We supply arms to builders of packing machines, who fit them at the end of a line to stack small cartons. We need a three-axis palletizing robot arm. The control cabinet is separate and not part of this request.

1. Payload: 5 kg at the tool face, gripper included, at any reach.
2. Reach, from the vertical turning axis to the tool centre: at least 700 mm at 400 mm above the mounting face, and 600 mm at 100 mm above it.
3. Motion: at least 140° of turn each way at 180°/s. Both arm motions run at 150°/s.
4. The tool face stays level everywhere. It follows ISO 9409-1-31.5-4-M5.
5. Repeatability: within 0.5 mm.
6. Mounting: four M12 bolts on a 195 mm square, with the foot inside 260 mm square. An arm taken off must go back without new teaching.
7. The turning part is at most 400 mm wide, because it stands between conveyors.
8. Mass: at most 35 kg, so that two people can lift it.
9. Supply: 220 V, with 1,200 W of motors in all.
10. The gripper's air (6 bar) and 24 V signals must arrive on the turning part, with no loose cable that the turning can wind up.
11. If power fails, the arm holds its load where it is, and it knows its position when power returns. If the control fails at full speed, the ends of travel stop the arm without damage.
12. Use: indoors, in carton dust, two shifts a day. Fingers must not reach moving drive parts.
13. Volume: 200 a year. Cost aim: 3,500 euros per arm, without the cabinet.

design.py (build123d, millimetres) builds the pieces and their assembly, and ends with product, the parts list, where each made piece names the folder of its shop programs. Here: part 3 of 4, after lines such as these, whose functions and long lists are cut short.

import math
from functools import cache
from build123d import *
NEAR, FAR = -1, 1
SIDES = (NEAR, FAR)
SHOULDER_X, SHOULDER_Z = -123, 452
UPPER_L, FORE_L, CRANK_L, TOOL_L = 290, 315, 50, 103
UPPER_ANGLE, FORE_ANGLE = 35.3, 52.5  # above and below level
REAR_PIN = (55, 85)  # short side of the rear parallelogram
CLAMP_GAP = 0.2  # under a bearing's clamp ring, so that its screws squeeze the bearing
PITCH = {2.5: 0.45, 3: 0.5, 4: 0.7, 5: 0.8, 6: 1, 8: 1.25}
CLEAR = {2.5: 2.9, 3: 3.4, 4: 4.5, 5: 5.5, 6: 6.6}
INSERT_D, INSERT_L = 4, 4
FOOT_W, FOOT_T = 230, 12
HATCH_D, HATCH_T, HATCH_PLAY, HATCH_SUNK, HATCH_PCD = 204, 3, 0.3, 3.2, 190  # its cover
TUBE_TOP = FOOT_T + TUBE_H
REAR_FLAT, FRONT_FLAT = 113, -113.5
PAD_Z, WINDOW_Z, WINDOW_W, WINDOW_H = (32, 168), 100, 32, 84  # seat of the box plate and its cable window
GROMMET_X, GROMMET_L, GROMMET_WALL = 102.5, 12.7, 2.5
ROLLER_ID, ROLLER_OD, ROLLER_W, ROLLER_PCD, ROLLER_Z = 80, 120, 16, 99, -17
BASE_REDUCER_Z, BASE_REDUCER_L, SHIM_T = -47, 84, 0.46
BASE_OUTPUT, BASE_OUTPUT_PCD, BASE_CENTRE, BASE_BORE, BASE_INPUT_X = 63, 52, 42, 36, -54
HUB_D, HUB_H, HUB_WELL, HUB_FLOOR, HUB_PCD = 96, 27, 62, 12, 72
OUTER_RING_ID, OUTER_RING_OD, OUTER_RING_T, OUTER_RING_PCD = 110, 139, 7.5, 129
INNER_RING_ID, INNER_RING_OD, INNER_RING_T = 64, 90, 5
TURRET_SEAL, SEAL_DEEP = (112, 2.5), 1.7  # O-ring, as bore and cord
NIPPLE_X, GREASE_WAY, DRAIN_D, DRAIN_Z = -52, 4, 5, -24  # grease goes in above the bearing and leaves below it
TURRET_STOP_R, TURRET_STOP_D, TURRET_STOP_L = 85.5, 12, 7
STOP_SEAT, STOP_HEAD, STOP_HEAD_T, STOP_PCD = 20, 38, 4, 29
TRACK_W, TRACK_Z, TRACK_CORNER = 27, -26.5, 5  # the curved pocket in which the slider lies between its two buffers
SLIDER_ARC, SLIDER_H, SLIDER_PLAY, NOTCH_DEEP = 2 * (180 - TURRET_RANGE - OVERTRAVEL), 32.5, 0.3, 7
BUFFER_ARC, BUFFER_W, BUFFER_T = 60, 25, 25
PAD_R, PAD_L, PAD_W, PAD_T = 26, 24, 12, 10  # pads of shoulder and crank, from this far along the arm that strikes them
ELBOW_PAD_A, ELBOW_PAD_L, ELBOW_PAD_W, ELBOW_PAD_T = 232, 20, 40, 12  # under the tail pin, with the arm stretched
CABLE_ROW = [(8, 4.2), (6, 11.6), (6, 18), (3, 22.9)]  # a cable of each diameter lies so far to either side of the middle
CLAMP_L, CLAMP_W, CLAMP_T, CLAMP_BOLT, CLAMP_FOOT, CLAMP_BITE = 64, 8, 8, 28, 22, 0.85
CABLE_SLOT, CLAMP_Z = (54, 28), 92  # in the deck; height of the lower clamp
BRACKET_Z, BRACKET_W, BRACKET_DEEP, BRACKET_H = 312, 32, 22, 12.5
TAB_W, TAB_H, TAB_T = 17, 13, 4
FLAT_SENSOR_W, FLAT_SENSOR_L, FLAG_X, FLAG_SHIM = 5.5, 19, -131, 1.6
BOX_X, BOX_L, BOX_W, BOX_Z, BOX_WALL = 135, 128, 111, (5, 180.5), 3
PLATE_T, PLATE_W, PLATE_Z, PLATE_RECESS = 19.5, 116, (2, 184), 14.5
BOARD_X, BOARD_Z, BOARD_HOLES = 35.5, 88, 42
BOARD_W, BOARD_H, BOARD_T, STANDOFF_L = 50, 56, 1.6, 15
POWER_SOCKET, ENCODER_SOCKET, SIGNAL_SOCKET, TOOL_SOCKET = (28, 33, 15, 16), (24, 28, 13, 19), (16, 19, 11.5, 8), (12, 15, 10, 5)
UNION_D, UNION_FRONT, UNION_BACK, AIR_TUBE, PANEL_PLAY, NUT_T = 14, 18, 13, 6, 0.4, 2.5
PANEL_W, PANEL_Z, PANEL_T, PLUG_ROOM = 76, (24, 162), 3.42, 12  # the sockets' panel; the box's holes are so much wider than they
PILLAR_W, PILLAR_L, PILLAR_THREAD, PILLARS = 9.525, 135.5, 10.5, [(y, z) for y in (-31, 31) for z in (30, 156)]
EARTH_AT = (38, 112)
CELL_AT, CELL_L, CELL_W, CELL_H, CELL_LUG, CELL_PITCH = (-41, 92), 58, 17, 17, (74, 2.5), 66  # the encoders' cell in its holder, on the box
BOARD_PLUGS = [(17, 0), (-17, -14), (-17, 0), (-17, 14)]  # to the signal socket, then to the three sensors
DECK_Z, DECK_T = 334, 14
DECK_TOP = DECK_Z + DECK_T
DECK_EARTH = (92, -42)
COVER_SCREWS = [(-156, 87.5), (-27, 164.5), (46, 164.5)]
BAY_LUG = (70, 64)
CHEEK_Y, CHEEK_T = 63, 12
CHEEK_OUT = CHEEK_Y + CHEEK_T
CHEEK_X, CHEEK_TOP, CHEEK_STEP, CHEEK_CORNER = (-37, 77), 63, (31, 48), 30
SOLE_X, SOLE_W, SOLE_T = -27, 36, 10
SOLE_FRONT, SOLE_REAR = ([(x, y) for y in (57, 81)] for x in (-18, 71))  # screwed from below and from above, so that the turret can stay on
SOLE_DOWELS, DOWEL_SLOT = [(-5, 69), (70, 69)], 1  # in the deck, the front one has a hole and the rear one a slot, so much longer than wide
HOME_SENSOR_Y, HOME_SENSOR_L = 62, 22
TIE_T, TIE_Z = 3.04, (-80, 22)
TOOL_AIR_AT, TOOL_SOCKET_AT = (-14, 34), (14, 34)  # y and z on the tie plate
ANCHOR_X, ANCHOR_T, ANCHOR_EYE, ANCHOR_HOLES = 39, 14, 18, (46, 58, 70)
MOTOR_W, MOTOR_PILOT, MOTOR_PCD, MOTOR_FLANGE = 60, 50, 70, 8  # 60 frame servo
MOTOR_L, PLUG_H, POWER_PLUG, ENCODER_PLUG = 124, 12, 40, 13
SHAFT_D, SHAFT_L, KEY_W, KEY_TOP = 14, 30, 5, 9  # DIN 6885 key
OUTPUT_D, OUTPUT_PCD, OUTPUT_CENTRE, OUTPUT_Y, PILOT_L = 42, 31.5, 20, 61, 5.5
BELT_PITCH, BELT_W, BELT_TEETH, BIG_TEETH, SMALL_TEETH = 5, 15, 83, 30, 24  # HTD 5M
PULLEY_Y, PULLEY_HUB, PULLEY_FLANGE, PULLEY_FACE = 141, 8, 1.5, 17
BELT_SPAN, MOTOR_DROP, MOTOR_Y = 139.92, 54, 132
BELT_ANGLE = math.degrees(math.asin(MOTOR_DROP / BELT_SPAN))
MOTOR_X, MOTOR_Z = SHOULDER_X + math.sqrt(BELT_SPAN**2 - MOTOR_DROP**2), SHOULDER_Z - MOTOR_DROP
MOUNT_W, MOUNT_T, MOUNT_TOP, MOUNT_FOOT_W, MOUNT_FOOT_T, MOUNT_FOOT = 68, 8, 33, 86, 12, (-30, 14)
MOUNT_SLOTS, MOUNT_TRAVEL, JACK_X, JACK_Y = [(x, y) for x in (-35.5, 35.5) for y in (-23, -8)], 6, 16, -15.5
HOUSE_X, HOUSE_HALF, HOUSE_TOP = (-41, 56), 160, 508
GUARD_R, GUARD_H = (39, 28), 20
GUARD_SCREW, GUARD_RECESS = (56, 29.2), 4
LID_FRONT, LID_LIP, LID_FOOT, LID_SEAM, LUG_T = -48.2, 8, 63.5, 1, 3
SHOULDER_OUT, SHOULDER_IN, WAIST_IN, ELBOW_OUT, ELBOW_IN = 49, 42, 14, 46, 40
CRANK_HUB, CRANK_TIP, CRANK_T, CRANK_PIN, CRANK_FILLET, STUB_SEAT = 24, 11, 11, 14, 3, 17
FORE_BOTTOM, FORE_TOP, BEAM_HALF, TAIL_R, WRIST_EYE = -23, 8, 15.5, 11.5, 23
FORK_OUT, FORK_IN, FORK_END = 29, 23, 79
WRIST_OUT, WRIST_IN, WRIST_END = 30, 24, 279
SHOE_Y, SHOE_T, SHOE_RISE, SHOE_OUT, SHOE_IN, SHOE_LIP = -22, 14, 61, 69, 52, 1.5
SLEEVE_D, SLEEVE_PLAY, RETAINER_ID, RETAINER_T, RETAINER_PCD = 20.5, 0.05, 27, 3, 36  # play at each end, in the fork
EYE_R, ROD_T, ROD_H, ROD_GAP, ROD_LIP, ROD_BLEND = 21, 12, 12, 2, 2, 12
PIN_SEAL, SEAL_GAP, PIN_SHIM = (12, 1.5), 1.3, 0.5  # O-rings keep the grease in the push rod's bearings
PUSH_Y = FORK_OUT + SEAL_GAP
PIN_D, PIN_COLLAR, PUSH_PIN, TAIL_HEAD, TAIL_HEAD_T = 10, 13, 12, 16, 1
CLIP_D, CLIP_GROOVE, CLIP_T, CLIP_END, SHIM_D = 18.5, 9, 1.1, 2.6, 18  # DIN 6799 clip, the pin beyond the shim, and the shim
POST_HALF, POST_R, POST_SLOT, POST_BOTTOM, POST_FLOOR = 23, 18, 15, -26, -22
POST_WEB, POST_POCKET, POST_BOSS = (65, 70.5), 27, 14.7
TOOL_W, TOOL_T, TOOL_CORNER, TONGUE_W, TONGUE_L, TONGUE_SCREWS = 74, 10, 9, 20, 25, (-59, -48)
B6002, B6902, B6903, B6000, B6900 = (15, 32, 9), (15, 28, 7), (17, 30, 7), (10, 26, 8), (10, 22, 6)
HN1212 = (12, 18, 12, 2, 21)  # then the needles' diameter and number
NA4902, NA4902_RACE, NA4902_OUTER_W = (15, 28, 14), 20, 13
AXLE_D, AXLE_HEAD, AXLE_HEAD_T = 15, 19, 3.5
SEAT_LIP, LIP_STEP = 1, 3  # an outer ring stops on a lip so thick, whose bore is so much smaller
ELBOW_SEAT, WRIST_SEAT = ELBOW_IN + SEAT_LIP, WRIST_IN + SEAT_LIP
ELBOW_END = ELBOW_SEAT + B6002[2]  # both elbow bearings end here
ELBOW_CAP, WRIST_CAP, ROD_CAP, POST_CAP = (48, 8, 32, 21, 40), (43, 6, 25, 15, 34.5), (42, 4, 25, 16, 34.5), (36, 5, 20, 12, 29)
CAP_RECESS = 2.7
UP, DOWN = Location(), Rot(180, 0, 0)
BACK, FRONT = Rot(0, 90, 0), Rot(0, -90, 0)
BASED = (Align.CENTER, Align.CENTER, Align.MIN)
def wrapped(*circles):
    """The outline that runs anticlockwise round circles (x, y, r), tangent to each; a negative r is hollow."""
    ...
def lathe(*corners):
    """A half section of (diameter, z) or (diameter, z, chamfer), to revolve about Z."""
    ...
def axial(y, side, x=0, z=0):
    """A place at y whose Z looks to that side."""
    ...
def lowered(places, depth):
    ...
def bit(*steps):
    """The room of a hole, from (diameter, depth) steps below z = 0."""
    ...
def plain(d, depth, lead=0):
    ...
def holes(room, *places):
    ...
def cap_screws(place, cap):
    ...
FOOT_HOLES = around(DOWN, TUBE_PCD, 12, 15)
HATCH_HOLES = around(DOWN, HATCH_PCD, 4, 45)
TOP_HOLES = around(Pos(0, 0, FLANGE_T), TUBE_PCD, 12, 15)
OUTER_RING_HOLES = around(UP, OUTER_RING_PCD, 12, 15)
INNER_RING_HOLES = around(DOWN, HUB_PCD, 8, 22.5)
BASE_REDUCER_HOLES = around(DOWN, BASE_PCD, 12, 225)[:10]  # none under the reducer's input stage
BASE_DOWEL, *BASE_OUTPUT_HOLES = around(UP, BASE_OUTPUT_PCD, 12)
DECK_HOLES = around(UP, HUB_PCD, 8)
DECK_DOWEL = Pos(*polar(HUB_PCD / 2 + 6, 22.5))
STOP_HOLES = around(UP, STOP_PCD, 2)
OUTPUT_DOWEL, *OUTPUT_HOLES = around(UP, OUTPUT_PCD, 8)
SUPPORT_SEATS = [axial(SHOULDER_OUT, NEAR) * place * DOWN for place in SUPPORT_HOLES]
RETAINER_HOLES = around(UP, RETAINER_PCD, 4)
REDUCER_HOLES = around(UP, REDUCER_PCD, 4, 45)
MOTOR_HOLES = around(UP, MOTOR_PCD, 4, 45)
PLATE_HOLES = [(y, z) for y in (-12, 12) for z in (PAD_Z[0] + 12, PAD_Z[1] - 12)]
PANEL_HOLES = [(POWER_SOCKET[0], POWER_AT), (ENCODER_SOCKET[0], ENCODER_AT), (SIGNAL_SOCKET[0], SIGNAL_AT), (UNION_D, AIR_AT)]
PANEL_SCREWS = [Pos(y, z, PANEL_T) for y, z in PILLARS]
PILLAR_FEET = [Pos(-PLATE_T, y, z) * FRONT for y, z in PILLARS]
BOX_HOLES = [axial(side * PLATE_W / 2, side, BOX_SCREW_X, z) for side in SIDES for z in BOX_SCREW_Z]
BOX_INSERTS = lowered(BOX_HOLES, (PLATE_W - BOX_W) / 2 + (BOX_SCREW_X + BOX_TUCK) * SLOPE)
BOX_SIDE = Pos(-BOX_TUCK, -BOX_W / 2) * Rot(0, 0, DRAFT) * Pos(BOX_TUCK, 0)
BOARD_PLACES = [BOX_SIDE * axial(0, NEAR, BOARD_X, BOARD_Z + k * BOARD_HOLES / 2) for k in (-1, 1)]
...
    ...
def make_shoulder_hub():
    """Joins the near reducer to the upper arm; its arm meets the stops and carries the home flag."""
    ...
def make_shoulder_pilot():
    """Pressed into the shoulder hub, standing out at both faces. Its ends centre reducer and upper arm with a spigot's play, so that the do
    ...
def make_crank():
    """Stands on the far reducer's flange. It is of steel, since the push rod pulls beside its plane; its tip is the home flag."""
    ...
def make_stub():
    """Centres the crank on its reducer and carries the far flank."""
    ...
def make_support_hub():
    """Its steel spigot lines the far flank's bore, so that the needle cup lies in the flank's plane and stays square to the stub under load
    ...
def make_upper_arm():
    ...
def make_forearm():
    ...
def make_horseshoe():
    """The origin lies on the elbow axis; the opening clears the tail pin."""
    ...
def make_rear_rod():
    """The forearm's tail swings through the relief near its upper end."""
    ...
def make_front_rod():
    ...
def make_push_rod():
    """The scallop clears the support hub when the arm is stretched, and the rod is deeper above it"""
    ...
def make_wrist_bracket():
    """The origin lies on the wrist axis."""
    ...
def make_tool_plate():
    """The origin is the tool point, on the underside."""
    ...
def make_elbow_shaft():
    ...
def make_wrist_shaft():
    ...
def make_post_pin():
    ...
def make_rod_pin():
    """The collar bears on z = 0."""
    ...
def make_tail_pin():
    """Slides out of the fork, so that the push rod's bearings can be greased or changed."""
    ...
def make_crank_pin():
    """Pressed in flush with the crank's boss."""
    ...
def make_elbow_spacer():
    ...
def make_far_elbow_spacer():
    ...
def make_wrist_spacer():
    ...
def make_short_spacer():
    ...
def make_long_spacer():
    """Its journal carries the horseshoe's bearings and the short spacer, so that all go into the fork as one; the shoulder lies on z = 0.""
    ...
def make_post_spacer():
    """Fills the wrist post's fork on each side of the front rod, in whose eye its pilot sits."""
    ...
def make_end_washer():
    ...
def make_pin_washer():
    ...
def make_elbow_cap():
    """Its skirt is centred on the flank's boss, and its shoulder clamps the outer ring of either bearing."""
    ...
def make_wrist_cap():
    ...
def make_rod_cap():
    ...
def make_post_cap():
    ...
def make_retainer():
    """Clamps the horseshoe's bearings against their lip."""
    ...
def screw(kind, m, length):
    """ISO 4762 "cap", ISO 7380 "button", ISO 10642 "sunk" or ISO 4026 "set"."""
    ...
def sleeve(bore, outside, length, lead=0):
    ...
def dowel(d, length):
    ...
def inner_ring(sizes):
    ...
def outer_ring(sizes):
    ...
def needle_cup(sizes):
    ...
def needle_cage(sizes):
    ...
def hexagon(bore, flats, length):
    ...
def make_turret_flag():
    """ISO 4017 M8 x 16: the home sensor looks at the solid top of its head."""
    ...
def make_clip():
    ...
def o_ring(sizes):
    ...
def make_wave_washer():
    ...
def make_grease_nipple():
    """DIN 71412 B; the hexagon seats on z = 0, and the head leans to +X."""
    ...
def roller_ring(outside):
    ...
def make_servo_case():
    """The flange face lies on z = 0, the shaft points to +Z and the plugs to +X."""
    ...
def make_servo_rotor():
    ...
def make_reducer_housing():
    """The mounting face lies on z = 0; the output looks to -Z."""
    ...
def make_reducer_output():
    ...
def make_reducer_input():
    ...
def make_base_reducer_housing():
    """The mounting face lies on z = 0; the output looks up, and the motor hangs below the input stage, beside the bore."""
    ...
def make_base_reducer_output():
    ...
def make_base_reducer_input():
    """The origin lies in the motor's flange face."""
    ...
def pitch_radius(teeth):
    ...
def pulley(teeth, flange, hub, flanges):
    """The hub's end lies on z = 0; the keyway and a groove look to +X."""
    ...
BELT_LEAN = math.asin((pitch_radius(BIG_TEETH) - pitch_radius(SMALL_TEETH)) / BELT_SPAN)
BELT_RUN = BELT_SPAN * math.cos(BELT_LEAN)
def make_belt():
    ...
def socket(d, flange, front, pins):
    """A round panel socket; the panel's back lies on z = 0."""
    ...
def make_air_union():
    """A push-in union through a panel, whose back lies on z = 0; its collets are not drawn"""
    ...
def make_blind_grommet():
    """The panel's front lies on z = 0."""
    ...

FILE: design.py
def make_encoder_cell():
    """The cell in its holder, whose lugs lie on z = 0."""
    with BuildPart() as cell:
        with BuildSketch():
            RectangleRounded(CELL_LUG[0], CELL_W, 3)
        extrude(amount=CELL_LUG[1])
        Box(CELL_L, CELL_W, CELL_H, align=BASED)
        holes(plain(CLEAR[3], CELL_LUG[1]), *lowered(CELL_HOLES, -CELL_LUG[1]))
    return cell.part


def make_flat_sensor():
    with BuildPart() as sensor:
        Box(FLAT_SENSOR_L, FLAT_SENSOR_W, FLAT_SENSOR_W, align=BASED)
        holes(bit((4.8, 0), (4.8, 2.7), (2.7, 2.7), (2.7, FLAT_SENSOR_W)), Pos(1.5, 0, FLAT_SENSOR_W))
    return sensor.part


def make_earth_tag():
    with BuildPart() as tag:
        extrude(wrapped((0, 0, 4), (10, 0, 2)), 0.8)
        with Locations((12, 0, 0)):
            Box(7, 4, 4, align=BASED)
        holes(plain(4.3, 0.8), DOWN)
    return tag.part


def home_sensor():
    """The sensing face lies on z = 0."""
    return sleeve(0, 8, HOME_SENSOR_L, 0.4)


def heat_insert(length):
    with BuildPart() as insert:
        revolve(lathe((3, -length), (INSERT_D, -length), (INSERT_D, 0), (3, 0)))
    return insert.part


# ---------------------------------------------------------------- where the links stand

TOP = Pos(0, 0, TUBE_TOP)
HUB = TOP * Pos(0, 0, ROLLER_Z)
OUTER_RING = HUB * Pos(0, 0, ROLLER_W)
BASE_REDUCER = TOP * Pos(0, 0, BASE_REDUCER_Z)
BASE_MOTOR = BASE_REDUCER * Pos(BASE_INPUT_X, 0, -BASE_REDUCER_L) * Rot(0, 0, 90)
TRACK = TOP * Pos(0, 0, TRACK_Z)
HATCH = Pos(0, 0, HATCH_SUNK - HATCH_T)
BRACKET = Pos(FRONT_FLAT, 0, BRACKET_Z)
BOX = Pos(BOX_X, 0, 0)
BOARD = BOX * BOX_SIDE * axial(BOX_WALL + STANDOFF_L, FAR, BOARD_X, BOARD_Z)
PANEL = BOX * Pos(PILLAR_L - PLATE_RECESS, 0, 0) * Plane.YZ.location
POWER_PLACE, ENCODER_PLACE, SIGNAL_PLACE, AIR_PLACE = (Pos(PANEL.position.X, *at) * BACK for _, at in PANEL_HOLES)
UNDER_DECK, ON_DECK = Pos(0, 0, DECK_Z), Pos(0, 0, DECK_TOP)
PLATE_SEATS = [BOX * Pos(-PLATE_RECESS, y, z) * BACK for y, z in PLATE_HOLES]
EARTHS = [BOX * Pos(-PLATE_RECESS, *EARTH_AT) * BACK, ON_DECK * Pos(*DECK_EARTH) * Rot(0, 0, 180)]
CLAMPS = [face * Rot(0, 0, turn) for face in (BOX * LOWER_CLAMP, ON_DECK) for turn in (0, 180)]
STOP_POST = ON_DECK * Pos(TURRET_STOP_R, 0)

RAISED, DROPPED = Rot(0, UPPER_ANGLE, 0), Rot(0, -FORE_ANGLE, 0)
SHOULDER = Pos(SHOULDER_X, 0, SHOULDER_Z)
TOOL_AIR, TOOL_PLACE = (SHOULDER * Pos(CHEEK_X[1] + TIE_T, *at) * FRONT for at in (TOOL_AIR_AT, TOOL_SOCKET_AT))
UPPER, CRANK = SHOULDER * RAISED, SHOULDER * DROPPED
ELBOW = Pos((UPPER * Pos(-UPPER_L, 0, 0)).position)
FORE = ELBOW * DROPPED
WRIST = Pos((FORE * Pos(-FORE_L, 0, 0)).position)
CRANK_END, TAIL = CRANK * Pos(CRANK_L, 0, 0), FORE * Pos(CRANK_L, 0, 0)
PUSH_ROD = Pos(CRANK_END.position) * Pos(0, PUSH_Y, 0) * RAISED
REAR_EYES = [place * Pos(REAR_PIN[0], 0, REAR_PIN[1]) for place in (SHOULDER, ELBOW)]
REAR_ROD = REAR_EYES[0] * Pos(0, SHOE_Y - ROD_GAP - ROD_T / 2, 0) * RAISED
FRONT_ROD, POST = ELBOW * POST_PIN * DROPPED, WRIST * POST_PIN
TOOL = WRIST * Pos(-TOOL_L, 0, POST_FLOOR)

ROD_PINS = [eye * axial(SHOE_Y, NEAR) for eye in REAR_EYES] + [ELBOW * POST_PIN * axial(SHOE_FAR, FAR)]
ROD_FACES = lowered([REAR_ROD * place * axial(-ROD_T / 2, NEAR) for place in ROD_CAPS] + [FRONT_ROD * axial(ROD_T / 2, FAR)], -CLAMP_GAP)
ELBOW_FACES = [UPPER * UPPER_CAP * axial(side * (ELBOW_OUT + CLAMP_GAP), side) for side in SIDES]
WRIST_FACES = [FORE * FORE_CAP * axial(side * (WRIST_OUT + CLAMP_GAP), side) for side in SIDES]
RETAINER = ELBOW * axial(SHOE_FAR + CLAMP_GAP, FAR)
POST_FACES = [POST * axial(side * POST_HALF, side) for side in SIDES]
ROD_SEATS = lowered(ROD_PINS, -ROD_GAP - ROD_LIP)
NEAR_SEAT, FAR_SEAT = ELBOW * axial(-ELBOW_SEAT, NEAR), ELBOW * axial(ELBOW_END - NA4902[2], FAR)
SHOE_SEATS = [ELBOW * axial(SHOE_Y + SHOE_LIP + k * B6903[2], FAR) for k in range(2)]
WRIST_SEATS = [WRIST * axial(side * WRIST_SEAT, side) for side in SIDES]
POST_SEATS = [POST * axial(side * POST_BOSS, side) for side in SIDES]
SHAFT_ENDS = lowered([FAR_SEAT], -NA4902[2]) + lowered(WRIST_SEATS[1:], -B6902[2])
PIN_ENDS = lowered(ROD_SEATS, -B6000[2]) + lowered(POST_SEATS[1:], -B6900[2])
PUSH_EYES = [place * axial(PUSH_Y, FAR) for place in (CRANK_END, TAIL)]
JOURNALS = [CRANK_END * axial(OUTPUT_Y - CRANK_BOSS, NEAR), TAIL * axial(FORK_OUT, FAR)]
SUPPORT = UPPER * axial(SHOULDER_IN, NEAR)
SUPPORT_SEAT = UPPER * axial(SHOULDER_OUT, NEAR)
CRANK_FACE = CRANK * axial(OUTPUT_Y, NEAR)

BELT_LINES = [SHOULDER * Rot(0, BELT_ANGLE, 0) * axial(0, side) for side in SIDES]
BIG_TURN = 90 - math.degrees(BELT_LEAN) + 180 / BIG_TEETH
SMALL_TURN = 90 - math.degrees(BELT_LEAN + (BELT_PITCH / 2 - BELT_RUN) % BELT_PITCH / pitch_radius(SMALL_TEETH))
BIG_AXES = [line * Rot(0, 0, BIG_TURN) for line in BELT_LINES]
SMALL_AXES = [line * Pos(BELT_SPAN, 0) * Rot(0, 0, SMALL_TURN) for line in BELT_LINES]
BIG_SETS, SMALL_SETS = ([axis * Pos(KEY_TOP + 6, 0, PULLEY_Y + PULLEY_HUB / 2) * BACK for axis in axes] for axes in (BIG_AXES, SMALL_AXES))
MOUNTS = [Pos(MOTOR_X, side * MOTOR_Y, MOTOR_Z) for side in SIDES]
MOTORS = [mount * axial(0, side) * Rot(0, 0, -90 * side) for mount, side in zip(MOUNTS, SIDES)]
MOUNT_SEATS = [ON_DECK * Pos(MOTOR_X + x, side * (MOTOR_Y + y), MOUNT_FOOT_T) for side in SIDES for x, y in MOUNT_SLOTS]  # inner and outer by turns
JACKS = [ON_DECK * Pos(MOTOR_X + JACK_X, side * (MOTOR_Y + JACK_Y)) for side in SIDES]
INSIDES = {side: SHOULDER * axial(side * CHEEK_Y, -side) for side in SIDES}
STOP_PADS = [SHOULDER * Rot(0, -angle, 0) * Pos(PAD_R + PAD_L / 2, side * (CHEEK_Y - PAD_W / 2), way * (CRANK_TIP + PAD_T / 2)) for side in SIDES for angle, way in STOP_ANGLES[side]]
HOMES = [SHOULDER * axial(side * HOME_SENSOR_Y, side, *HOME_SENSORS[side]) for side in SIDES]
GUARDS = lowered(BELT_LINES, -HOUSE_HALF)
GUARD_SEATS = [guard * place for guard in GUARDS for place in GUARD_HOLES]
COVER_SEATS = [ON_DECK * Pos(x, side * y) * DOWN for side in SIDES for x, y in COVER_SCREWS]


def cap_seats(faces, cap):
    return [seat for face in faces for seat in cap_screws(face * Pos(0, 0, cap[1] - CAP_RECESS), cap)]


# ---------------------------------------------------------------- cable ways

X, Y, Z = Vector(1, 0, 0), Vector(0, 1, 0), Vector(0, 0, 1)
PIN_TAILS, CLAMP_X = 13, BOX_X - PLATE_RECESS + CLAMP_T
IN_CLAMP = sorted(way * x for _, x in CABLE_ROW for way in (-1, 1))
IN_BUNDLE = [(-11.5, 5), (-11.4, 0), (-7, -7), (-4.2, 0), (4.2, 0), (7, 7), (11.4, 0), (11.5, -5)]  # the same eight, in the pedestal and the liner
# From the window the bundle goes once round the pedestal, under the J1 motor, and rises into the liner; its tightest bend has a radius of 40
LOOP = Edge.make_spline([(GROMMET_X, 0, CLAMP_Z), (-5, -70, 115), (-72, -50, 65), (-30, 80, 28), (80, 32, 28), (64, -38, 33), (15, -48, 70), (0, 5, 155), (0, 0, 225)], tangents=[-X, Z], scale=False)
LOOP_STEPS, LOOP_LAY = 18, 58  # the bundle is laid with so many degrees of twist, which brings its row square to the deck's clamp
OVER_CLAMP = 132  # the leads that stay in the pedestal pass the window at this height


def via(body, point, way):
    return [body, [round(v, 2) for v in point], [round(v, 3) for v in Vector(way).normalized()]]


def behind(socket, y=0, z=0):
    return (socket * Pos(0, 0, -PIN_TAILS)).position + Vector(0, y, z)


def from_socket(socket, y=0, z=0):
    return [via("base", behind(socket, y, z), -X)]


def from_board(k):
    """Each lead leaves its plug in a slack loop, on which the box comes clear of the panel."""
    loops = [
        [((188, -14, 74), -Z), ((188, -14, 62), -Z), ((203, -17, 46), X), ((218, -22, 62), Z), ((226, -25, 123), Z)],
        [((165, -18, 102), X), ((200, -22, 102), (1, -0.4, 0)), ((236, -38, 116), Z), ((205, -37, 130), -X), ((165, -26, OVER_CLAMP), (-1, 0.3, 0))],
        [((165, -16, 91), (1, 0, 0.3)), ((196, -10, 95), X), ((225, -12, 95), X), ((236, -12, 106), Z), ((225, -12, 117), -X), ((165, -13, 117), -X)],
        [((165, -17, 74), X), ((200, -25, 74), (1, -0.4, 0)), ((232, -40, 60), -Z), ((205, -37, 46), -X), ((160, -12, 56), (-1, 0.5, 0.5))]]
    return [via("base", (BOARD * Pos(*BOARD_PLUGS[k], BOARD_T + 7)).position, along(BOARD))] + [via("base", *point) for point in loops[k]]


def through_axis(k):
    """From the clamp on the box plate round the loop and up the liner to the clamp on the deck: the turret twists 0.92 m or more of each line, by under 180 degrees a metre."""
    row, across = IN_CLAMP[k], Z
    run = [via("base", (x, 0, CLAMP_Z + row), -X) for x in (CLAMP_X, GROMMET_X)]
    for step in range(1, LOOP_STEPS + 1):
        point, way = LOOP @ (step / LOOP_STEPS), LOOP % (step / LOOP_STEPS)
        across = (across - way * across.dot(way)).rotate(Axis((0, 0, 0), way), LOOP_LAY / LOOP_STEPS)
        run.append(via("base", Plane(point, x_dir=across, z_dir=way).from_local_coords(IN_BUNDLE[k]), way))
    return run + [via("turret", (*IN_BUNDLE[k], HUB.position.Z + HUB_FLOOR / 3), Z), via("turret", (row, 0, DECK_TOP), Z), via("turret", (row, 0, DECK_TOP + CLAMP_T), Z)]


def to_base_motor(y, depth):
    plug, bend = (BASE_MOTOR * Pos(MOTOR_W / 2 + PLUG_H, 0, -depth)).position, 35
    return [via("base", (CLAMP_X, y, OVER_CLAMP), -X), via("base", (GROMMET_X, y, OVER_CLAMP), -X), via("base", plug + Vector(bend, bend, 0), -X), via("base", plug, -Y)]


def to_plug(side, depth, x):
    """Up between the motors at x, and over in a half circle."""
    plug = (MOTORS[side > 0] * Pos(MOTOR_W / 2 + PLUG_H, 0, -depth)).position
    span = plug - Vector(x, 0, plug.Z)
    return [via("turret", plug - span, Z), via("turret", plug - span / 2 + Z * span.length / 2, span), via("turret", plug, -Z)]


def to_tie_plate(socket, x):
    end = behind(socket)
    return [via("turret", (x, 0, end.Z - x), Z), via("turret", (0, 0.7 * end.Y, end.Z), (-1, end.Y / 60, 0)), via("turret", end, -X)]


def to_home_sensor(side):
    """Through the belt's duct, round the outside of the cheek."""
    end = (HOMES[side > 0] * Pos(0, 0, HOME_SENSOR_L)).position
    ways = {
        NEAR: [((-34, 0, 385), Z), ((-34, -35, end.Z), -Y), ((-34, -85, end.Z), -Y), ((-58, -108, end.Z), -X)],
        FAR: [((48, 0, 415), Z), ((48, 38, 446), Y), ((15, 110, 440), -X), ((-42, 108, 440), -X), ((-82, 97, 462), (-0.5, -0.1, 1)), (end + Vector(4, 10, -10), (-0.4, 0, 1))]}
    return [via("turret", *point) for point in ways[side]] + [via("turret", end, -side * Y)]


def cable(d, finish, *runs):
    return {"d": d, "finish": finish, "through": [point for run in runs for point in run]}


# ---------------------------------------------------------------- lists for the product


def some(name, *numbers):
    return [f"{name}-{k}" for k in numbers]


def first(name, count, start=1):
    return some(name, *range(start, start + count))


def one(*names, k=1):
    return [f"{name}-{k}" for name in names]


def put(names, way=None, travel=30, then=None):
    if way is None:
        return {"put": names}
    if then is not None:
        return {"put": names, "path": [list(way * travel), list(then)]}
    return {"put": names, "from": list(way), "travel": travel}


def group(name, *steps):
    return {"group": name, "steps": list(steps)}


def along(place, axis=Z):
    return (Rot(*place.orientation) * Pos(axis)).position


def hinge(name, on, moves, place, axis, **more):
    return {"name": name, "type": "hinge", "on": on, "moves": moves, "at": list(place.position), "axis": list(axis), **more}


def thread(d, place, length, male=False, pitch=None):
    return {"male": male, "d": d, "pitch": pitch or PITCH[d], "from": list(place.position), "to": list((place * Pos(0, 0, -length)).position)}


def made(name, material, finish, **more):
    return {name: {"folder": name.lower().replace(" ", "_"), "material": material, "finish": finish, **more}}


def unit(bought, material, finish, **parts):
    return {name.replace("_", " "): {"bought": bought, "material": material, "finish": finish, "grams": grams, **({"threads": threads} if threads else {})} for name, (grams, *threads) in parts.items()}


def standard(bought, *names, finish="blackened steel"):
    return {name: {"bought": bought, "finish": finish} for name in names}


if __name__ == "__main__":
    rod_pin, stop_pad, end_washer, belt_cover = make_rod_pin(), make_stop_pad(), make_end_washer(), make_belt_cover()
    elbow_cap, wrist_cap, rod_cap, post_cap, post_spacer = make_elbow_cap(), make_wrist_cap(), make_rod_cap(), make_post_cap(), make_post_spacer()
    motor_mount, rotor, brake_motor, belt, clip = make_motor_mount(), make_servo_rotor(), make_servo_case(), make_belt(), make_clip()
    housing, output, reducer_input = make_reducer_housing(), make_reducer_output(), make_reducer_input()
    big_pulley, small_pulley, insert, clamp_half = pulley(BIG_TEETH, 51, 33, 1), pulley(SMALL_TEETH, 42, 30, 2), heat_insert(INSERT_L), make_clamp_half()
    buffer, pillar, wrist_spacer, pin_washer, wave_washer, air_union = make_buffer(), make_panel_pillar(), make_wrist_spacer(), make_pin_washer(), make_wave_washer(), make_air_union()

    assembly = Compound(children=[
        Location() * make_foot(),  # Foot-1
        Pos(0, 0, FOOT_T) * make_pedestal(),  # Pedestal-1
        *[place * screw("cap", 4, 16) for place in lowered(FOOT_HOLES, 5.5)],  # Foot screw
        HATCH * make_hatch_cover(),  # Hatch cover-1
        *[HATCH * place * screw("sunk", 3, 8) for place in HATCH_HOLES],  # Hatch screw
        Pos(GROMMET_X, 0, WINDOW_Z) * Plane.YZ.location * make_window_grommet(),  # Window grommet-1
        TOP * make_top_plate(),  # Top plate-1
        *[TOP * place * screw("sunk", 4, 16) for place in TOP_HOLES],  # Top plate screw
        HUB * roller_ring(True),  # Turret bearing outer-1
        HUB * roller_ring(False),  # Turret bearing inner-1
        HUB * make_turret_hub(),  # Turret hub-1
        HUB * Pos(0, 0, HUB_FLOOR) * make_bore_liner(),  # Bore liner-1
        OUTER_RING * make_outer_ring(),  # Outer ring-1
        *[OUTER_RING * place * screw("cap", 4, 10) for place in lowered(OUTER_RING_HOLES, 4.2 - OUTER_RING_T)],  # Outer ring screw
        HUB * Pos(0, 0, -INNER_RING_T) * make_inner_ring(),  # Inner ring-1
        *[HUB * place * screw("button", 4, 12) for place in lowered(INNER_RING_HOLES, -INNER_RING_T)],  # Inner ring screw
        OUTER_RING * Pos(0, 0, (OUTER_RING_T - SEAL_DEEP + DECK_Z - OUTER_RING.position.Z) / 2) * o_ring(TURRET_SEAL),  # Turret seal-1
        TRACK * make_stop_slider(),  # Stop slider-1
        *[TRACK * Rot(0, 0, k * (SLIDER_ARC + BUFFER_ARC) / 2) * buffer for k in (-1, 1)],  # Buffer
        BASE_REDUCER * make_reducer_shim(),  # Reducer shim-1
        BASE_REDUCER * make_base_reducer_housing(),  # Base reducer housing-1
        BASE_REDUCER * make_base_reducer_output(),  # Base reducer output-1
        BASE_MOTOR * make_base_reducer_input(),  # Base reducer input-1
        *[BASE_REDUCER * place * screw("cap", 5, 20) for place in lowered(BASE_REDUCER_HOLES, -8)],  # Base reducer screw
        *[HUB * place * screw("cap", 5, 20) for place in lowered(BASE_OUTPUT_HOLES, -HUB_FLOOR)],  # Hub screw
        HUB * BASE_DOWEL * Pos(0, 0, -8) * dowel(5, 20),  # Hub dowel-1
        BASE_MOTOR * brake_motor,  # Base motor case-1
        BASE_MOTOR * rotor,  # Base motor rotor-1
        *[BASE_MOTOR * DOWN * place * screw("cap", 5, 16) for place in lowered(MOTOR_HOLES, -MOTOR_FLANGE)],  # Base motor screw
        BRACKET * make_sensor_bracket(),  # Sensor bracket-1
        *[BRACKET * Pos(3 - BRACKET_DEEP, y, z) * FRONT * screw("cap", 3, 25) for y, z in BLOCK_HOLES],  # Bracket screw
        *[BRACKET * Pos(-TAB_T, y, z) * FRONT * screw("sunk", 3, 10) for y, z in TAB_HOLES],  # Tab screw
        BRACKET * Pos(-FLAT_SENSOR_L / 2 - 1.5, 0, BRACKET_H - FLAT_SENSOR_W) * make_flat_sensor(),  # Turret home sensor-1
        BRACKET * Pos(-FLAT_SENSOR_L / 2, 0, BRACKET_H - CAP_RECESS) * screw("cap", 2.5, 8),  # Sensor screw-1

        BOX * make_box_plate(),  # Box plate-1
        *[place * sleeve(5.3, 10, 1.2) for place in PLATE_SEATS],  # Box plate washer
        *[place * screw("cap", 5, 16) for place in lowered(PLATE_SEATS, -1.2)],  # Box plate screw
        *[place * sleeve(4.3, 8, 1) for place in EARTHS],  # Earth washer
        *[place * make_earth_tag() for place in lowered(EARTHS, -1)],  # Earth tag
        *[place * screw("cap", 4, 6) for place in lowered(EARTHS, -1.8)],  # Earth screw
        BOX * CELL_SEAT * make_encoder_cell(),  # Encoder cell-1
        *[BOX * CELL_SEAT * place * screw("cap", 3, 8) for place in lowered(CELL_HOLES, -CELL_LUG[1])],  # Cell screw
        *[BOX * Pos(-PLATE_RECESS, *at) * Plane.YZ.location * pillar for at in PILLARS],  # Panel pillar
        *[BOX * place * screw("sunk", 4, 12) for place in PILLAR_FEET],  # Pillar screw
        PANEL * make_socket_panel(),  # Socket panel-1
        *[PANEL * place * screw("sunk", 4, 12) for place in PANEL_SCREWS],  # Panel screw
        BOX * make_rear_box(),  # Rear box-1
        *[BOX * place * heat_insert(BOX_WALL) for place in BOX_INSERTS],  # Box insert
        *[BOX * place * screw("sunk", 3, 6) for place in BOX_HOLES],  # Box screw
        BOARD * make_interface_board(),  # Interface board-1
        *[BOX * place * hexagon(3, 5.5, STANDOFF_L) for place in lowered(BOARD_PLACES, BOX_WALL + STANDOFF_L)],  # Standoff
        *[BOX * place * screw("sunk", 3, 8) for place in BOARD_PLACES],  # Standoff screw
        *[BOARD * Pos(0, k * BOARD_HOLES / 2, BOARD_T) * screw("cap", 3, 8) for k in (-1, 1)],  # Board screw
        POWER_PLACE * socket(*POWER_SOCKET),  # Motor socket-1
        POWER_PLACE * Pos(0, 0, PANEL_T) * hexagon(POWER_SOCKET[0], 32, NUT_T),  # Motor socket nut-1
        ENCODER_PLACE * socket(*ENCODER_SOCKET),  # Encoder socket-1
        ENCODER_PLACE * Pos(0, 0, PANEL_T) * hexagon(ENCODER_SOCKET[0], 27, NUT_T),  # Encoder socket nut-1
        SIGNAL_PLACE * socket(*SIGNAL_SOCKET),  # Signal socket-1
        SIGNAL_PLACE * Pos(0, 0, PANEL_T) * hexagon(SIGNAL_SOCKET[0], 19, NUT_T),  # Signal socket nut-1
        *[place * air_union for place in (AIR_PLACE, TOOL_AIR)],  # Air union
        *[place * Pos(0, 0, wall) * hexagon(UNION_D, 17, NUT_T) for place, wall in ((AIR_PLACE, PANEL_T), (TOOL_AIR, TIE_T))],  # Air union nut
        BOX * SPARE_PLACE * make_blind_grommet(),  # Blind grommet-1

        UNDER_DECK * make_deck(),  # Deck-1
        *[ON_DECK * place * screw("cap", 6, 16) for place in lowered(DECK_HOLES, 6.2)],  # Deck screw
        HUB * DECK_DOWEL * Pos(0, 0, HUB_H - 7) * dowel(6, 16),  # Deck dowel-1
        *[UNDER_DECK * Pos(FLAG_X, 0, -k * FLAG_SHIM) * DOWN * sleeve(8.4, 16, FLAG_SHIM) for k in range(2)],  # Flag shim
        UNDER_DECK * Pos(FLAG_X, 0, -2 * FLAG_SHIM) * DOWN * make_turret_flag(),  # Turret flag-1
        STOP_POST * make_stop_post(),  # Stop post-1
        *[STOP_POST * place * screw("cap", 4, 10) for place in lowered(STOP_HOLES, -STOP_HEAD_T)],  # Stop post screw

        ON_DECK * Pos(NIPPLE_X, 0) * Rot(0, 0, 180) * make_grease_nipple(),  # Grease nipple-1
        *[place * clamp_half for place in CLAMPS],  # Clamp half
        *[place * CLAMP_BOLTS[1] * screw("cap", 3, 16) for place in CLAMPS],  # Clamp bolt
        *[place * Pos(0, CLAMP_FOOT, CLAMP_T) * screw("cap", 3, 12) for place in CLAMPS],  # Clamp screw
        SHOULDER * make_near_cheek(),  # Near cheek-1
        SHOULDER * make_far_cheek(),  # Far cheek-1
        *[UNDER_DECK * Pos(SHOULDER_X + x, side * y, 6.5) * DOWN * screw("cap", 6, 16) for side in SIDES for x, y in SOLE_FRONT],  # Cheek screw
        *[ON_DECK * Pos(SHOULDER_X + x, side * y, SOLE_T) * screw("cap", 6, 20) for side in SIDES for x, y in SOLE_REAR],  # Sole screw
        *[ON_DECK * Pos(SHOULDER_X + x, side * y, -9) * dowel(6, 20) for side in SIDES for x, y in SOLE_DOWELS],  # Cheek dowel
        SHOULDER * Pos(CHEEK_X[1], 0) * Plane.YZ.location * make_tie_plate(),  # Tie plate-1
        *[SHOULDER * Pos(CHEEK_X[1] + TIE_T, side * (CHEEK_Y + CHEEK_T / 2), z) * BACK * screw("button", 4, 12) for side in SIDES for z in TIE_Z],  # Tie plate screw
        TOOL_PLACE * socket(*TOOL_SOCKET),  # Tool socket-1
        TOOL_PLACE * Pos(0, 0, TIE_T) * hexagon(TOOL_SOCKET[0], 15, NUT_T),  # Tool socket nut-1
        SHOULDER * make_rod_anchor(),  # Rod anchor-1
        *[SHOULDER * Pos(x, -CHEEK_Y - CHEEK_T / 2, CHEEK_STEP[1] + ANCHOR_T - 6.2) * screw("cap", 6, 20) for x in ANCHOR_HOLES[::2]],  # Anchor screw
        SHOULDER * Pos(ANCHOR_HOLES[1], -CHEEK_Y - CHEEK_T / 2, CHEEK_STEP[1] - 11) * dowel(6, 20),  # Anchor dowel-1
        *[place * stop_pad for place in STOP_PADS],  # Stop pad
        *[place * home_sensor() for place in HOMES],  # Home sensor
        *[place * hexagon(8, 13, 4) for place in lowered(HOMES, HOME_SENSOR_Y - CHEEK_OUT)],  # Sensor nut

        *[SHOULDER * axial(side * CHEEK_OUT, side) * housing for side in SIDES],  # Reducer housing
        *[link * axial(side * CHEEK_OUT, side) * output for link, side in zip((UPPER, CRANK), SIDES)],  # Reducer output
        *[place * reducer_input for place in lowered(BIG_AXES, -CHEEK_OUT)],  # Reducer input
        *[INSIDES[side] * place * screw("cap", 5, 16) for side in SIDES for place in lowered(REDUCER_HOLES, 5.5)],  # Reducer screw
        *[place * Rot(0, 0, 90 - 90 * side) * motor_mount for place, side in zip(MOUNTS, SIDES)],  # Motor mount
        *[place * sleeve(5.3, 10, 1) for place in MOUNT_SEATS],  # Mount washer
        *[place * screw("cap", 5, 25) for place in lowered(MOUNT_SEATS[::2], -1)],  # Mount screw
        *[place * screw("cap", 5, 30) for place in lowered(MOUNT_SEATS[1::2], -1)],  # Long mount screw
        *[place * dowel(6, 24) for place in lowered(JACKS, 12)],  # Jack pin
        *[place * Pos(3 + 20, 0, MOUNT_FOOT_T / 2) * BACK * screw("set", 4, 20) for place in JACKS],  # Jack screw
        *[place * brake_motor for place in MOTORS],  # Arm motor case
        *[place * rotor for place in lowered(SMALL_AXES, -MOTOR_Y)],  # Arm motor rotor
        *[motor * DOWN * place * screw("cap", 5, 16) for motor in MOTORS for place in lowered(MOTOR_HOLES, -MOTOR_FLANGE)],  # Motor screw
        *[place * big_pulley for place in lowered(BIG_AXES, -PULLEY_Y)],  # Reducer pulley
        *[place * small_pulley for place in lowered(SMALL_AXES, -PULLEY_Y)],  # Motor pulley
        *[place * screw("set", 5, 6) for place in BIG_SETS + SMALL_SETS],  # Pulley screw
        *[place * belt for place in lowered(BELT_LINES, -PULLEY_Y - PULLEY_HUB - PULLEY_FLANGE - (PULLEY_FACE - BELT_W) / 2)],  # Belt

        ON_DECK * make_near_cover(),  # Near cover-1
        ON_DECK * make_far_cover(),  # Far cover-1
        *[place * insert for place in COVER_SEATS + GUARD_SEATS],  # Cover insert
        *[place * screw("cap", 3, 16) for place in lowered(COVER_SEATS, 3.5 - DECK_T)],  # Cover screw
        *[place * belt_cover for place in GUARDS],  # Belt cover
        *[place * screw("cap", 3, 20) for place in lowered(GUARD_SEATS, GUARD_RECESS - GUARD_H)],  # Belt cover screw
        ON_DECK * make_middle_cover(),  # Middle cover-1
        *[ON_DECK * Pos(BAY_LUG[0], side * BAY_LUG[1], LUG_T) * screw("cap", 3, 8) for side in SIDES],  # Middle cover screw

        UPPER * make_upper_arm(),  # Upper arm-1
        UPPER * Pos(-ELBOW_PAD_A, 0, LEDGE_TOP) * make_elbow_pad(),  # Elbow pad-1
        UPPER * FOLD_FACE * make_fold_pad(),  # Fold pad-1
        UPPER * axial(-SHOULDER_OUT, NEAR) * make_shoulder_hub(),  # Shoulder hub-1
        UPPER * axial(-SHOULDER_OUT, NEAR, CRANK_L) * dowel(PIN_D, 12),  # Shoulder flag-1
        UPPER * axial(-SHOULDER_OUT, NEAR) * make_shoulder_pilot(),  # Shoulder pilot-1
        UPPER * axial(-OUTPUT_Y - 6, FAR) * OUTPUT_DOWEL * dowel(5, 24),  # Shoulder dowel-1
        *[UPPER * axial(-SHOULDER_IN, FAR) * place * screw("cap", 5, 30) for place in OUTPUT_HOLES],  # Shoulder screw
        SUPPORT * make_support_hub(),  # Support hub-1
        *[UPPER * place * screw("sunk", 5, 16) for place in SUPPORT_SEATS],  # Support screw
        SUPPORT_SEAT * needle_cup(HN1212),  # Support bearing cup-1
        SUPPORT_SEAT * needle_cage(HN1212),  # Support bearing cage-1
        CRANK_FACE * make_crank(),  # Crank-1
        CRANK_FACE * make_stub(),  # Stub-1
        CRANK_FACE * OUTPUT_DOWEL * Pos(0, 0, -6) * dowel(5, 12),  # Crank dowel-1
        *[CRANK_FACE * place * screw("cap", 5, 16) for place in lowered(OUTPUT_HOLES, 5.2 - CRANK_T)],  # Crank screw
        JOURNALS[0] * make_crank_pin(),  # Crank pin-1
        PUSH_ROD * make_push_rod(),  # Push rod-1
        *[place * needle_cup(HN1212) for place in PUSH_EYES],  # Push rod bearing cup
        *[place * needle_cage(HN1212) for place in PUSH_EYES],  # Push rod bearing cage
        *[place * Pos(0, 0, SEAL_GAP / 2 + k * (HN1212[2] + SEAL_GAP)) * o_ring(PIN_SEAL) for place in JOURNALS for k in range(2)],  # Pin seal
        *[place * sleeve(PUSH_PIN, SHIM_D, PIN_SHIM) for place in lowered(JOURNALS, PIN_SHIM - JOURNAL_L)],  # Pin shim
        *[place * clip for place in lowered(JOURNALS, -JOURNAL_L)],  # Clip

        FORE * make_forearm(),  # Forearm-1
        TAIL * axial(-FORK_OUT, FAR) * make_tail_pin(),  # Tail pin-1
        *[FORE * place * screw("set", 3, 5) for place in lowered(TAIL_SETS, TAIL_R - PUSH_PIN / 2 - 5)],  # Tail screw
        ELBOW * axial(-ELBOW_END, FAR) * make_elbow_shaft(),  # Elbow shaft-1
        ELBOW * axial(-FORK_OUT, NEAR) * make_elbow_spacer(),  # Elbow spacer-1
        ELBOW * axial(FORK_OUT, FAR) * make_far_elbow_spacer(),  # Far elbow spacer-1
        ELBOW * axial(SHOE_Y + SHOE_LIP, NEAR) * make_short_spacer(),  # Short spacer-1
        SHOE_SEATS[1] * Pos(0, 0, B6903[2]) * make_long_spacer(),  # Long spacer-1
        NEAR_SEAT * inner_ring(B6002),  # Elbow bearing inner-1
        NEAR_SEAT * outer_ring(B6002),  # Elbow bearing outer-1
        FAR_SEAT * sleeve(AXLE_D, NA4902_RACE, NA4902[2], 0.3),  # Far elbow bearing inner-1
        FAR_SEAT * Pos(0, 0, SEAT_LIP) * sleeve(NA4902_RACE + 0.04, NA4902[1], NA4902_OUTER_W, 0.3),  # Far elbow bearing outer-1
        *[place * end_washer for place in SHAFT_ENDS],  # End washer
        *[place * screw("sunk", 5, 16) for place in lowered(SHAFT_ENDS, -AXLE_HEAD_T)],  # Shaft screw
        *[place * elbow_cap for place in ELBOW_FACES],  # Elbow cap
        *[place * screw("cap", 2.5, 8) for place in cap_seats(ELBOW_FACES, ELBOW_CAP)],  # Elbow cap screw

        ELBOW * make_horseshoe(),  # Horseshoe-1
        *[place * inner_ring(B6903) for place in SHOE_SEATS],  # Horseshoe bearing inner
        *[place * outer_ring(B6903) for place in SHOE_SEATS],  # Horseshoe bearing outer
        RETAINER * make_retainer(),  # Retainer-1
        *[RETAINER * place * screw("cap", 2.5, 8) for place in lowered(RETAINER_HOLES, -RETAINER_T)],  # Retainer screw
        REAR_ROD * make_rear_rod(),  # Rear rod-1
        FRONT_ROD * make_front_rod(),  # Front rod-1
        *[place * rod_pin for place in ROD_PINS],  # Rod pin
        *[place * inner_ring(B6000) for place in ROD_SEATS],  # Rod bearing inner
        *[place * outer_ring(B6000) for place in ROD_SEATS],  # Rod bearing outer
        *[place * pin_washer for place in PIN_ENDS],  # Pin washer
        *[place * screw("sunk", 4, 12) for place in lowered(PIN_ENDS, -AXLE_HEAD_T)],  # Pin screw
        *[place * rod_cap for place in ROD_FACES],  # Rod cap
        *[place * screw("cap", 2.5, 6) for place in cap_seats(ROD_FACES, ROD_CAP)],  # Rod cap screw

        WRIST * make_wrist_bracket(),  # Wrist bracket-1
        WRIST * axial(-WRIST_SEAT - B6902[2], FAR) * make_wrist_shaft(),  # Wrist shaft-1
        *[WRIST * axial(side * POST_HALF, side) * wrist_spacer for side in SIDES],  # Wrist spacer
        *[place * inner_ring(B6902) for place in WRIST_SEATS],  # Wrist bearing inner
        *[place * outer_ring(B6902) for place in WRIST_SEATS],  # Wrist bearing outer
        *[place * wrist_cap for place in WRIST_FACES],  # Wrist cap
        *[place * screw("cap", 2.5, 8) for place in cap_seats(WRIST_FACES, WRIST_CAP)],  # Wrist cap screw
        POST * axial(-POST_BOSS - B6900[2], FAR) * make_post_pin(),  # Post pin-1
        *[POST * axial(side * ROD_T / 2, side) * post_spacer for side in SIDES],  # Post spacer
        *[place * inner_ring(B6900) for place in POST_SEATS],  # Post bearing inner
        *[place * outer_ring(B6900) for place in POST_SEATS],  # Post bearing outer
        *[place * wave_washer for place in lowered(POST_SEATS, -B6900[2])],  # Wave washer
        *[place * post_cap for place in POST_FACES],  # Post cap
        *[place * screw("cap", 2.5, 8) for place in cap_seats(POST_FACES, POST_CAP)],  # Post cap screw
        TOOL * make_tool_plate(),  # Tool plate-1
        *[WRIST * Pos(x, 0, POST_BOTTOM) * DOWN * screw("sunk", 4, 12) for x in TONGUE_SCREWS],  # Tool plate screw
    ])

    AL, HARD_AL, C45, CASE_STEEL = "aluminium 6061-T6", "aluminium 7075-T6", "steel C45", "case-hardening steel 16MnCr5"
    CLEAR_ANODISED, BLACK_ANODISED, SMOKED = "anodised aluminium", "black anodised", "#141416 plastic"  # the smoked covers let a little light through
    base_face, base_end = Pos(0, 0, ROLLER_Z - BASE_REDUCER_Z), Pos(BASE_INPUT_X, 0, -BASE_REDUCER_L) * DOWN
    output_face = Pos(0, 0, OUTPUT_Y - CHEEK_OUT) * DOWN

    pieces = {}
    for name in ("Pedestal", "Sensor bracket", "Upper arm", "Forearm", "Wrist bracket", "Tool plate"):
        pieces |= made(name, AL, CLEAR_ANODISED)
    for name in ("Foot", "Top plate", "Outer ring", "Box plate", "Deck", "Near cheek", "Far cheek", "Motor mount", "Retainer", "Elbow cap", "Wrist cap", "Rod cap", "Post cap", "Post spacer"):
        pieces |= made(name, AL, BLACK_ANODISED)
    for name in ("Stop slider", "Shoulder hub", "Push rod", "Rear rod", "Front rod", "Rod anchor", "Horseshoe"):
        pieces |= made(name, HARD_AL, BLACK_ANODISED)
    for name in ("Turret hub", "Inner ring", "Shoulder pilot", "Support hub", "Elbow shaft", "Wrist shaft", "Post pin", "Rod pin", "Elbow spacer", "Far elbow spacer", "Wrist spacer", "Short spacer", "Long spacer", "End washer", "Pin washer"):
        pieces |= made(name, C45, "blackened steel")
    for name in ("Stub", "Crank pin", "Tail pin"):
        pieces |= made(name, CASE_STEEL, "steel")
    for name in ("Near cover", "Far cover", "Middle cover"):
        pieces |= made(name, "PC", SMOKED)
    pieces |= made("Rear box", "ABS V0", "#2c2c2e plastic") | made("Tie plate", "aluminium 5052-H32", BLACK_ANODISED)
    pieces |= made("Belt cover", "PC", "#141416 clear") | made("Interface board", "FR4", "green")
    pieces |= made("Socket panel", "aluminium 5052-H32", "aluminium") | made("Panel pillar", AL, "aluminium")
    pieces |= made("Reducer shim", "stainless steel 304", "steel") | made("Buffer", "foam", "#d9c58c plastic") | made("Window grommet", "rubber NBR", "black rubber")
    for name in ("Clamp half", "Bore liner", "Hatch cover"):
        pieces |= made(name, "acetal (POM)", "black plastic")
    for name in ("Stop post", "Crank"):
        pieces |= made(name, "alloy steel 42CrMo4", "blackened steel")
    for name in ("Stop pad", "Elbow pad", "Fold pad"):
        pieces |= made(name, "TPU", "grey rubber")

    pieces |= unit("AC servo motor 60 frame, 220 V, 400 W, 1.27 N m, 3000 rpm, 17-bit multi-turn absolute encoder, 24 V brake of 1.3 N m", "aluminium", "black paint",
                   Base_motor_case=[1200], Base_motor_rotor=[380], Arm_motor_case=[1200], Arm_motor_rotor=[380])
    pieces |= unit("hollow-shaft helical reducer size 90, 50:1, bore 36, flange output, offset planetary input", "steel", "steel", Base_reducer_input=[170],
                   Base_reducer_housing=[1700, *(thread(5, base_end * place, 12) for place in MOTOR_HOLES)],
                   Base_reducer_output=[1300, *(thread(5, base_face * place, 12) for place in BASE_OUTPUT_HOLES)])
    pieces |= unit("helical planetary reducer size 62, 50:1, 60 N m, flange output, keyed input shaft", "steel", "blackened steel", Reducer_input=[120],
                   Reducer_housing=[820, *(thread(5, DOWN * place, 12) for place in REDUCER_HOLES)],
                   Reducer_output=[360, *(thread(5, output_face * place, 13) for place in OUTPUT_HOLES)])
    pieces |= unit("crossed roller bearing 80 x 120 x 16, split outer ring, 42.1 kN", "steel", "steel", Turret_bearing_outer=[402], Turret_bearing_inner=[298])
    pieces |= unit("full complement drawn cup needle bearing HN1212, 12 x 18 x 12, 15 kN static", "steel", "steel", Support_bearing_cup=[5], Support_bearing_cage=[5.5])
    pieces |= unit("full complement drawn cup needle bearing HN1212, 12 x 18 x 12, 15 kN static", "steel", "steel", Push_rod_bearing_cup=[5], Push_rod_bearing_cage=[5.5])
    pieces |= unit("needle roller bearing NA4902-2RS, 15 x 28 x 14, sealed, 9.9 kN static", "steel", "steel", Far_elbow_bearing_inner=[15], Far_elbow_bearing_outer=[22])
    pieces |= unit("timing pulley HTD 5M, 30 teeth, 15 mm belt, bore 14, one flange", "aluminium", "black anodised", Reducer_pulley=[95, thread(5, Pos(16.5, 0, PULLEY_HUB / 2) * BACK, 7.2)])
    pieces |= unit("timing pulley HTD 5M, 24 teeth, 15 mm belt, bore 14", "aluminium", "black anodised", Motor_pulley=[60, thread(5, Pos(15, 0, PULLEY_HUB / 2) * BACK, 5.7)])
    pieces |= unit("timing belt round-tooth 5 mm, 15 wide, endless, 415 long, 83 teeth", "rubber", "black rubber", Belt=[21])
    for name, (d, _, front, pins), rating, grams in (("Motor", POWER_SOCKET, "250 V, 10 A, earth pin on the shell", 38), ("Encoder", ENCODER_SOCKET, "125 V, 3 A", 26),
                                                     ("Signal", SIGNAL_SOCKET, "125 V, 5 A", 10), ("Tool", TOOL_SOCKET, "125 V, 3 A", 6)):
        pieces |= unit(f"round keyed panel socket M{d} x 1, {pins} pins, {rating}", "zinc", "chrome",
                       **{f"{name}_socket": [grams, thread(d, Pos(0, 0, front), front, True, 1)], f"{name}_socket_nut": [round(grams / 8, 1), thread(d, Pos(0, 0, NUT_T), NUT_T, pitch=1)]})
    pieces |= unit("push-in bulkhead union M14 x 1, 6 mm tube, 10 bar", "brass", "nickel",
                   Air_union=[24, thread(UNION_D, Pos(0, 0, UNION_FRONT), UNION_FRONT, True, 1)], Air_union_nut=[2, thread(UNION_D, Pos(0, 0, NUT_T), NUT_T, pitch=1)])
    pieces |= unit("blind rubber grommet for a 16 mm hole, 3 mm panel", "rubber", "black rubber", Blind_grommet=[1])
    pieces |= unit("lithium cell 3.6 V, size AA, in a screw-on holder with lead", "ABS", "black plastic", Encoder_cell=[26])
    pieces |= unit("grease nipple M6, DIN 71412 B, 45 degrees", "zinc steel", "zinc steel", Grease_nipple=[6.1, thread(6, UP, 5.5, True)])
    pieces |= unit("wave spring washer for bearing 608, 21.6 x 17.8 x 0.3, 30 N", "spring steel", "steel", Wave_washer=[0.28])
    pieces["Wave washer"]["flexible"] = True
    pieces |= unit("shim ring 12 x 18 x 0.5, steel, DIN 988", "steel", "steel", Pin_shim=[0.55])
    pieces |= standard("ORING 112x2.5", "Turret seal", finish="black rubber") | standard("ORING 12x1.5", "Pin seal", finish="black rubber")
    pieces |= unit("inductive proximity sensor M8 x 1 x 22, 24 V, PNP, 2 mm", "stainless steel 304", "steel", Home_sensor=[8, thread(8, Pos(0, 0, HOME_SENSOR_L), HOME_SENSOR_L, True, 1)])
    pieces |= unit("flat inductive proximity sensor 5.5 x 5.5 x 19, 24 V, PNP, 2 mm", "ABS", "black plastic", Turret_home_sensor=[2])
    pieces |= unit("brass board pillar M3 x 15, tapped through", "brass", "brass", Standoff=[2.5, thread(3, Pos(0, 0, STANDOFF_L), STANDOFF_L)])
    # The teeth of these washers cut through the anodising; they are drawn flat, as tightened
    pieces |= unit("serrated lock washer DIN 6798 A 5.3", "spring steel", "zinc steel", Box_plate_washer=[0.3])
    pieces |= unit("serrated lock washer DIN 6798 A 4.3", "spring steel", "zinc steel", Earth_washer=[0.2])
    pieces |= unit("bare crimp lug M4 for 1.5 mm2", "copper", "tin", Earth_tag=[1])
    # These ball bearings are ordered as 2RS, with a seal on both sides, since the caps leave their inner faces open to the dust.
    for bought, name in (("6002", "Elbow"), ("6903", "Horseshoe"), ("6902", "Wrist"), ("6000", "Rod"), ("6900", "Post")):
        pieces |= standard(f"BEARING {bought}", f"{name} bearing inner", f"{name} bearing outer", finish="steel")
    # Screws that go into aluminium or steel are set with medium threadlocker, all but those of the covers and the earth bonds.
    for bought, *names in (
            ("ISO4762 M2.5x6", "Rod cap screw"), ("ISO4762 M2.5x8", "Retainer screw", "Sensor screw", "Elbow cap screw", "Wrist cap screw", "Post cap screw"),
            ("ISO4762 M3x8", "Board screw", "Middle cover screw", "Cell screw"), ("ISO4762 M3x12", "Clamp screw"), ("ISO4762 M3x16", "Cover screw", "Clamp bolt"), ("ISO4762 M3x20", "Belt cover screw"),
            ("ISO4762 M3x25", "Bracket screw"), ("ISO4762 M4x6", "Earth screw"), ("ISO4762 M4x10", "Outer ring screw", "Stop post screw"), ("ISO4762 M4x16", "Foot screw"),
            ("ISO4762 M5x16", "Base motor screw", "Box plate screw", "Reducer screw", "Motor screw", "Crank screw"), ("ISO4762 M5x20", "Base reducer screw", "Hub screw"), ("ISO4762 M5x25", "Mount screw"),
            ("ISO4762 M5x30", "Shoulder screw"), ("ISO4762 M6x16", "Deck screw", "Cheek screw"), ("ISO4762 M6x20", "Sole screw", "Anchor screw"),
            ("ISO7380 M4x12", "Inner ring screw", "Tie plate screw"), ("ISO4017 M8x16", "Turret flag"), ("ISO7089 M8", "Flag shim"),
            ("ISO10642 M3x6", "Box screw"), ("ISO10642 M3x8", "Standoff screw", "Hatch screw"), ("ISO10642 M3x10", "Tab screw"), ("ISO10642 M4x12", "Tool plate screw", "Pin screw", "Pillar screw", "Panel screw"),
            ("ISO10642 M4x16", "Top plate screw"), ("ISO10642 M5x16", "Shaft screw", "Support screw"),
            ("ISO4026 M3x5", "Tail screw"), ("ISO4026 M4x20", "Jack screw"), ("ISO4026 M5x6", "Pulley screw"), ("ISO4035 M8x1", "Sensor nut"), ("ISO7089 M5", "Mount washer"), ("DIN6799 9", "Clip")):
        pieces |= standard(bought, *names)
    pieces |= standard("ISO4762 M5x30", "Long mount screw", finish="zinc steel")
    for size, *names in (("5x12", "Crank dowel"), ("5x20", "Hub dowel"), ("5x24", "Shoulder dowel"), ("6x16", "Deck dowel"), ("6x20", "Cheek dowel", "Anchor dowel"),
                         ("6x24", "Jack pin"), ("10x12", "Shoulder flag")):
        pieces |= standard(f"ISO2338 {size}", *names, finish="steel")
    pieces |= standard("INSERT M3x4", "Cover insert", finish="brass") | standard("INSERT M3x3", "Box insert", finish="brass")

    def arm_side(k, side, cheek, cover):
        """Steps for one side of the turret: its cheek, its motor and its covers."""
        out, four = side * Y, 4 * k - 3
        cheek_steps = [
            put(one(cheek)), put(first("Cheek dowel", 2, 2 * k - 1), -Z),
            put(one("Reducer housing", "Reducer output", "Reducer input", k=k), out), put(first("Reducer screw", 4, four), -out), put(first("Stop pad", 2, 2 * k - 1), -out),
            put(one("Home sensor", k=k), out), put(one("Sensor nut", k=k), out)]
        motor_steps = [
            group(f"motor {k}", put(one("Motor mount", k=k)), put(one("Arm motor case", "Arm motor rotor", k=k), -out, 45), put(first("Motor screw", 4, four), -out, 140),
                  put(one("Motor pulley", k=k), out), put(one("Pulley screw", k=k + 2), along(SMALL_SETS[k - 1]), 20)),
            put([f"@motor {k}"], Z, 120), put(first("Mount washer", 4, four), Z, 90), put(first("Mount screw", 2, 2 * k - 1) + first("Long mount screw", 2, 2 * k - 1), Z, 100), put(one("Jack screw", k=k), X),
            put(one("Reducer pulley", k=k), out), put(one("Pulley screw", k=k), along(BIG_SETS[k - 1])),
            {"put": one("Belt", k=k), "in_place": "wound"}]  # with the mount slid in, it is looped round the motor's pulley and slipped over the open end of the other
        cover_steps = [
            group(f"cover {k}", put(one(cover)), put(first("Cover insert", 3, 3 * k - 2), -Z, 10), put(first("Cover insert", 2, 2 * k + 5), out, 10)),
            put([f"@cover {k}"], out, 190), put(first("Cover screw", 3, 3 * k - 2), -Z), put(one("Belt cover", k=k), out), put(first("Belt cover screw", 2, 2 * k - 1), out)]
        return cheek_steps, motor_steps, cover_steps

    def bearing(name, k):
        return one(f"{name} bearing inner", f"{name} bearing outer", k=k)

    def cable_clamp(k, out):
        """It is closed round the harness first."""
        return [group(f"clamp {k}", put(some("Clamp half", k)), put(some("Clamp half", k + 1), along(CLAMPS[k], Y)), *(put(some("Clamp bolt", n), along(CLAMPS[n - 1], Y), 20) for n in (k, k + 1))),
                put([f"@clamp {k}"], out), put(first("Clamp screw", 2, k), out)]

    def axle(name, k, length, far_spacer, far_bearing):
        """The shaft goes in with its near bearing and spacer on it, and the far ones are threaded on its end."""
        return [group(f"{name} axle", put(one(f"{name} shaft")), put(bearing(name, 1), Y, length), put(one(f"{name} spacer"), Y, length)), put([f"@{name} axle"], -Y, length),
                put(far_spacer, Y), put(far_bearing, Y), put(some("End washer", k), Y), put(some("Shaft screw", k), Y)]

    def each_side(step):
        return [step(k, side * Y) for k, side in enumerate(SIDES, 1)]

    near, far = arm_side(1, NEAR, "Near cheek", "Near cover"), arm_side(2, FAR, "Far cheek", "Far cover")
    behind_arm, above_arm = along(UPPER, X), along(UPPER)
    order = [
        group("stand", put(one("Pedestal")), put(one("Foot"), -Z), put(first("Foot screw", 12), -Z), put(one("Window grommet"), X),
              put(one("Hatch cover"), -Z), put(first("Hatch screw", 4), -Z)), put(["@stand"]),
        group("hub", put(one("Turret hub")), put(one("Deck dowel", "Hub dowel"), Z, 40), put(bearing("Turret", 1), -Z), put(one("Inner ring"), -Z), put(first("Inner ring screw", 8), -Z)),
        group("base drive", put(one("Top plate")), put(["@hub"], Z, 45), put(one("Outer ring"), Z), put(first("Outer ring screw", 12), Z),
              put(one("Reducer shim"), -Z), put(one("Base reducer housing", "Base reducer output", "Base reducer input"), -Z, 50), put(first("Base reducer screw", 10), -Z, 130),
              put(first("Hub screw", 11), Z, 40), put(one("Bore liner"), Z, 120),
              put(one("Base motor case", "Base motor rotor"), -Z, 40), put(first("Base motor screw", 4), -Z, 140)),
        put(["@base drive"], Z, 270), put(first("Top plate screw", 12), Z), put(one("Turret seal"), Z),
        put(first("Buffer", 2), Z, 40), put(one("Stop slider"), Z, 40),
        group("home sensor", put(one("Sensor bracket")), put(one("Turret home sensor"), Z), put(one("Sensor screw"), Z)),
        put(["@home sensor"], -X), put(first("Bracket screw", 2) + first("Tab screw", 2), -X),

        group("support", put(one("Support hub")), put(one("Support bearing cup", "Support bearing cage"), Y)),
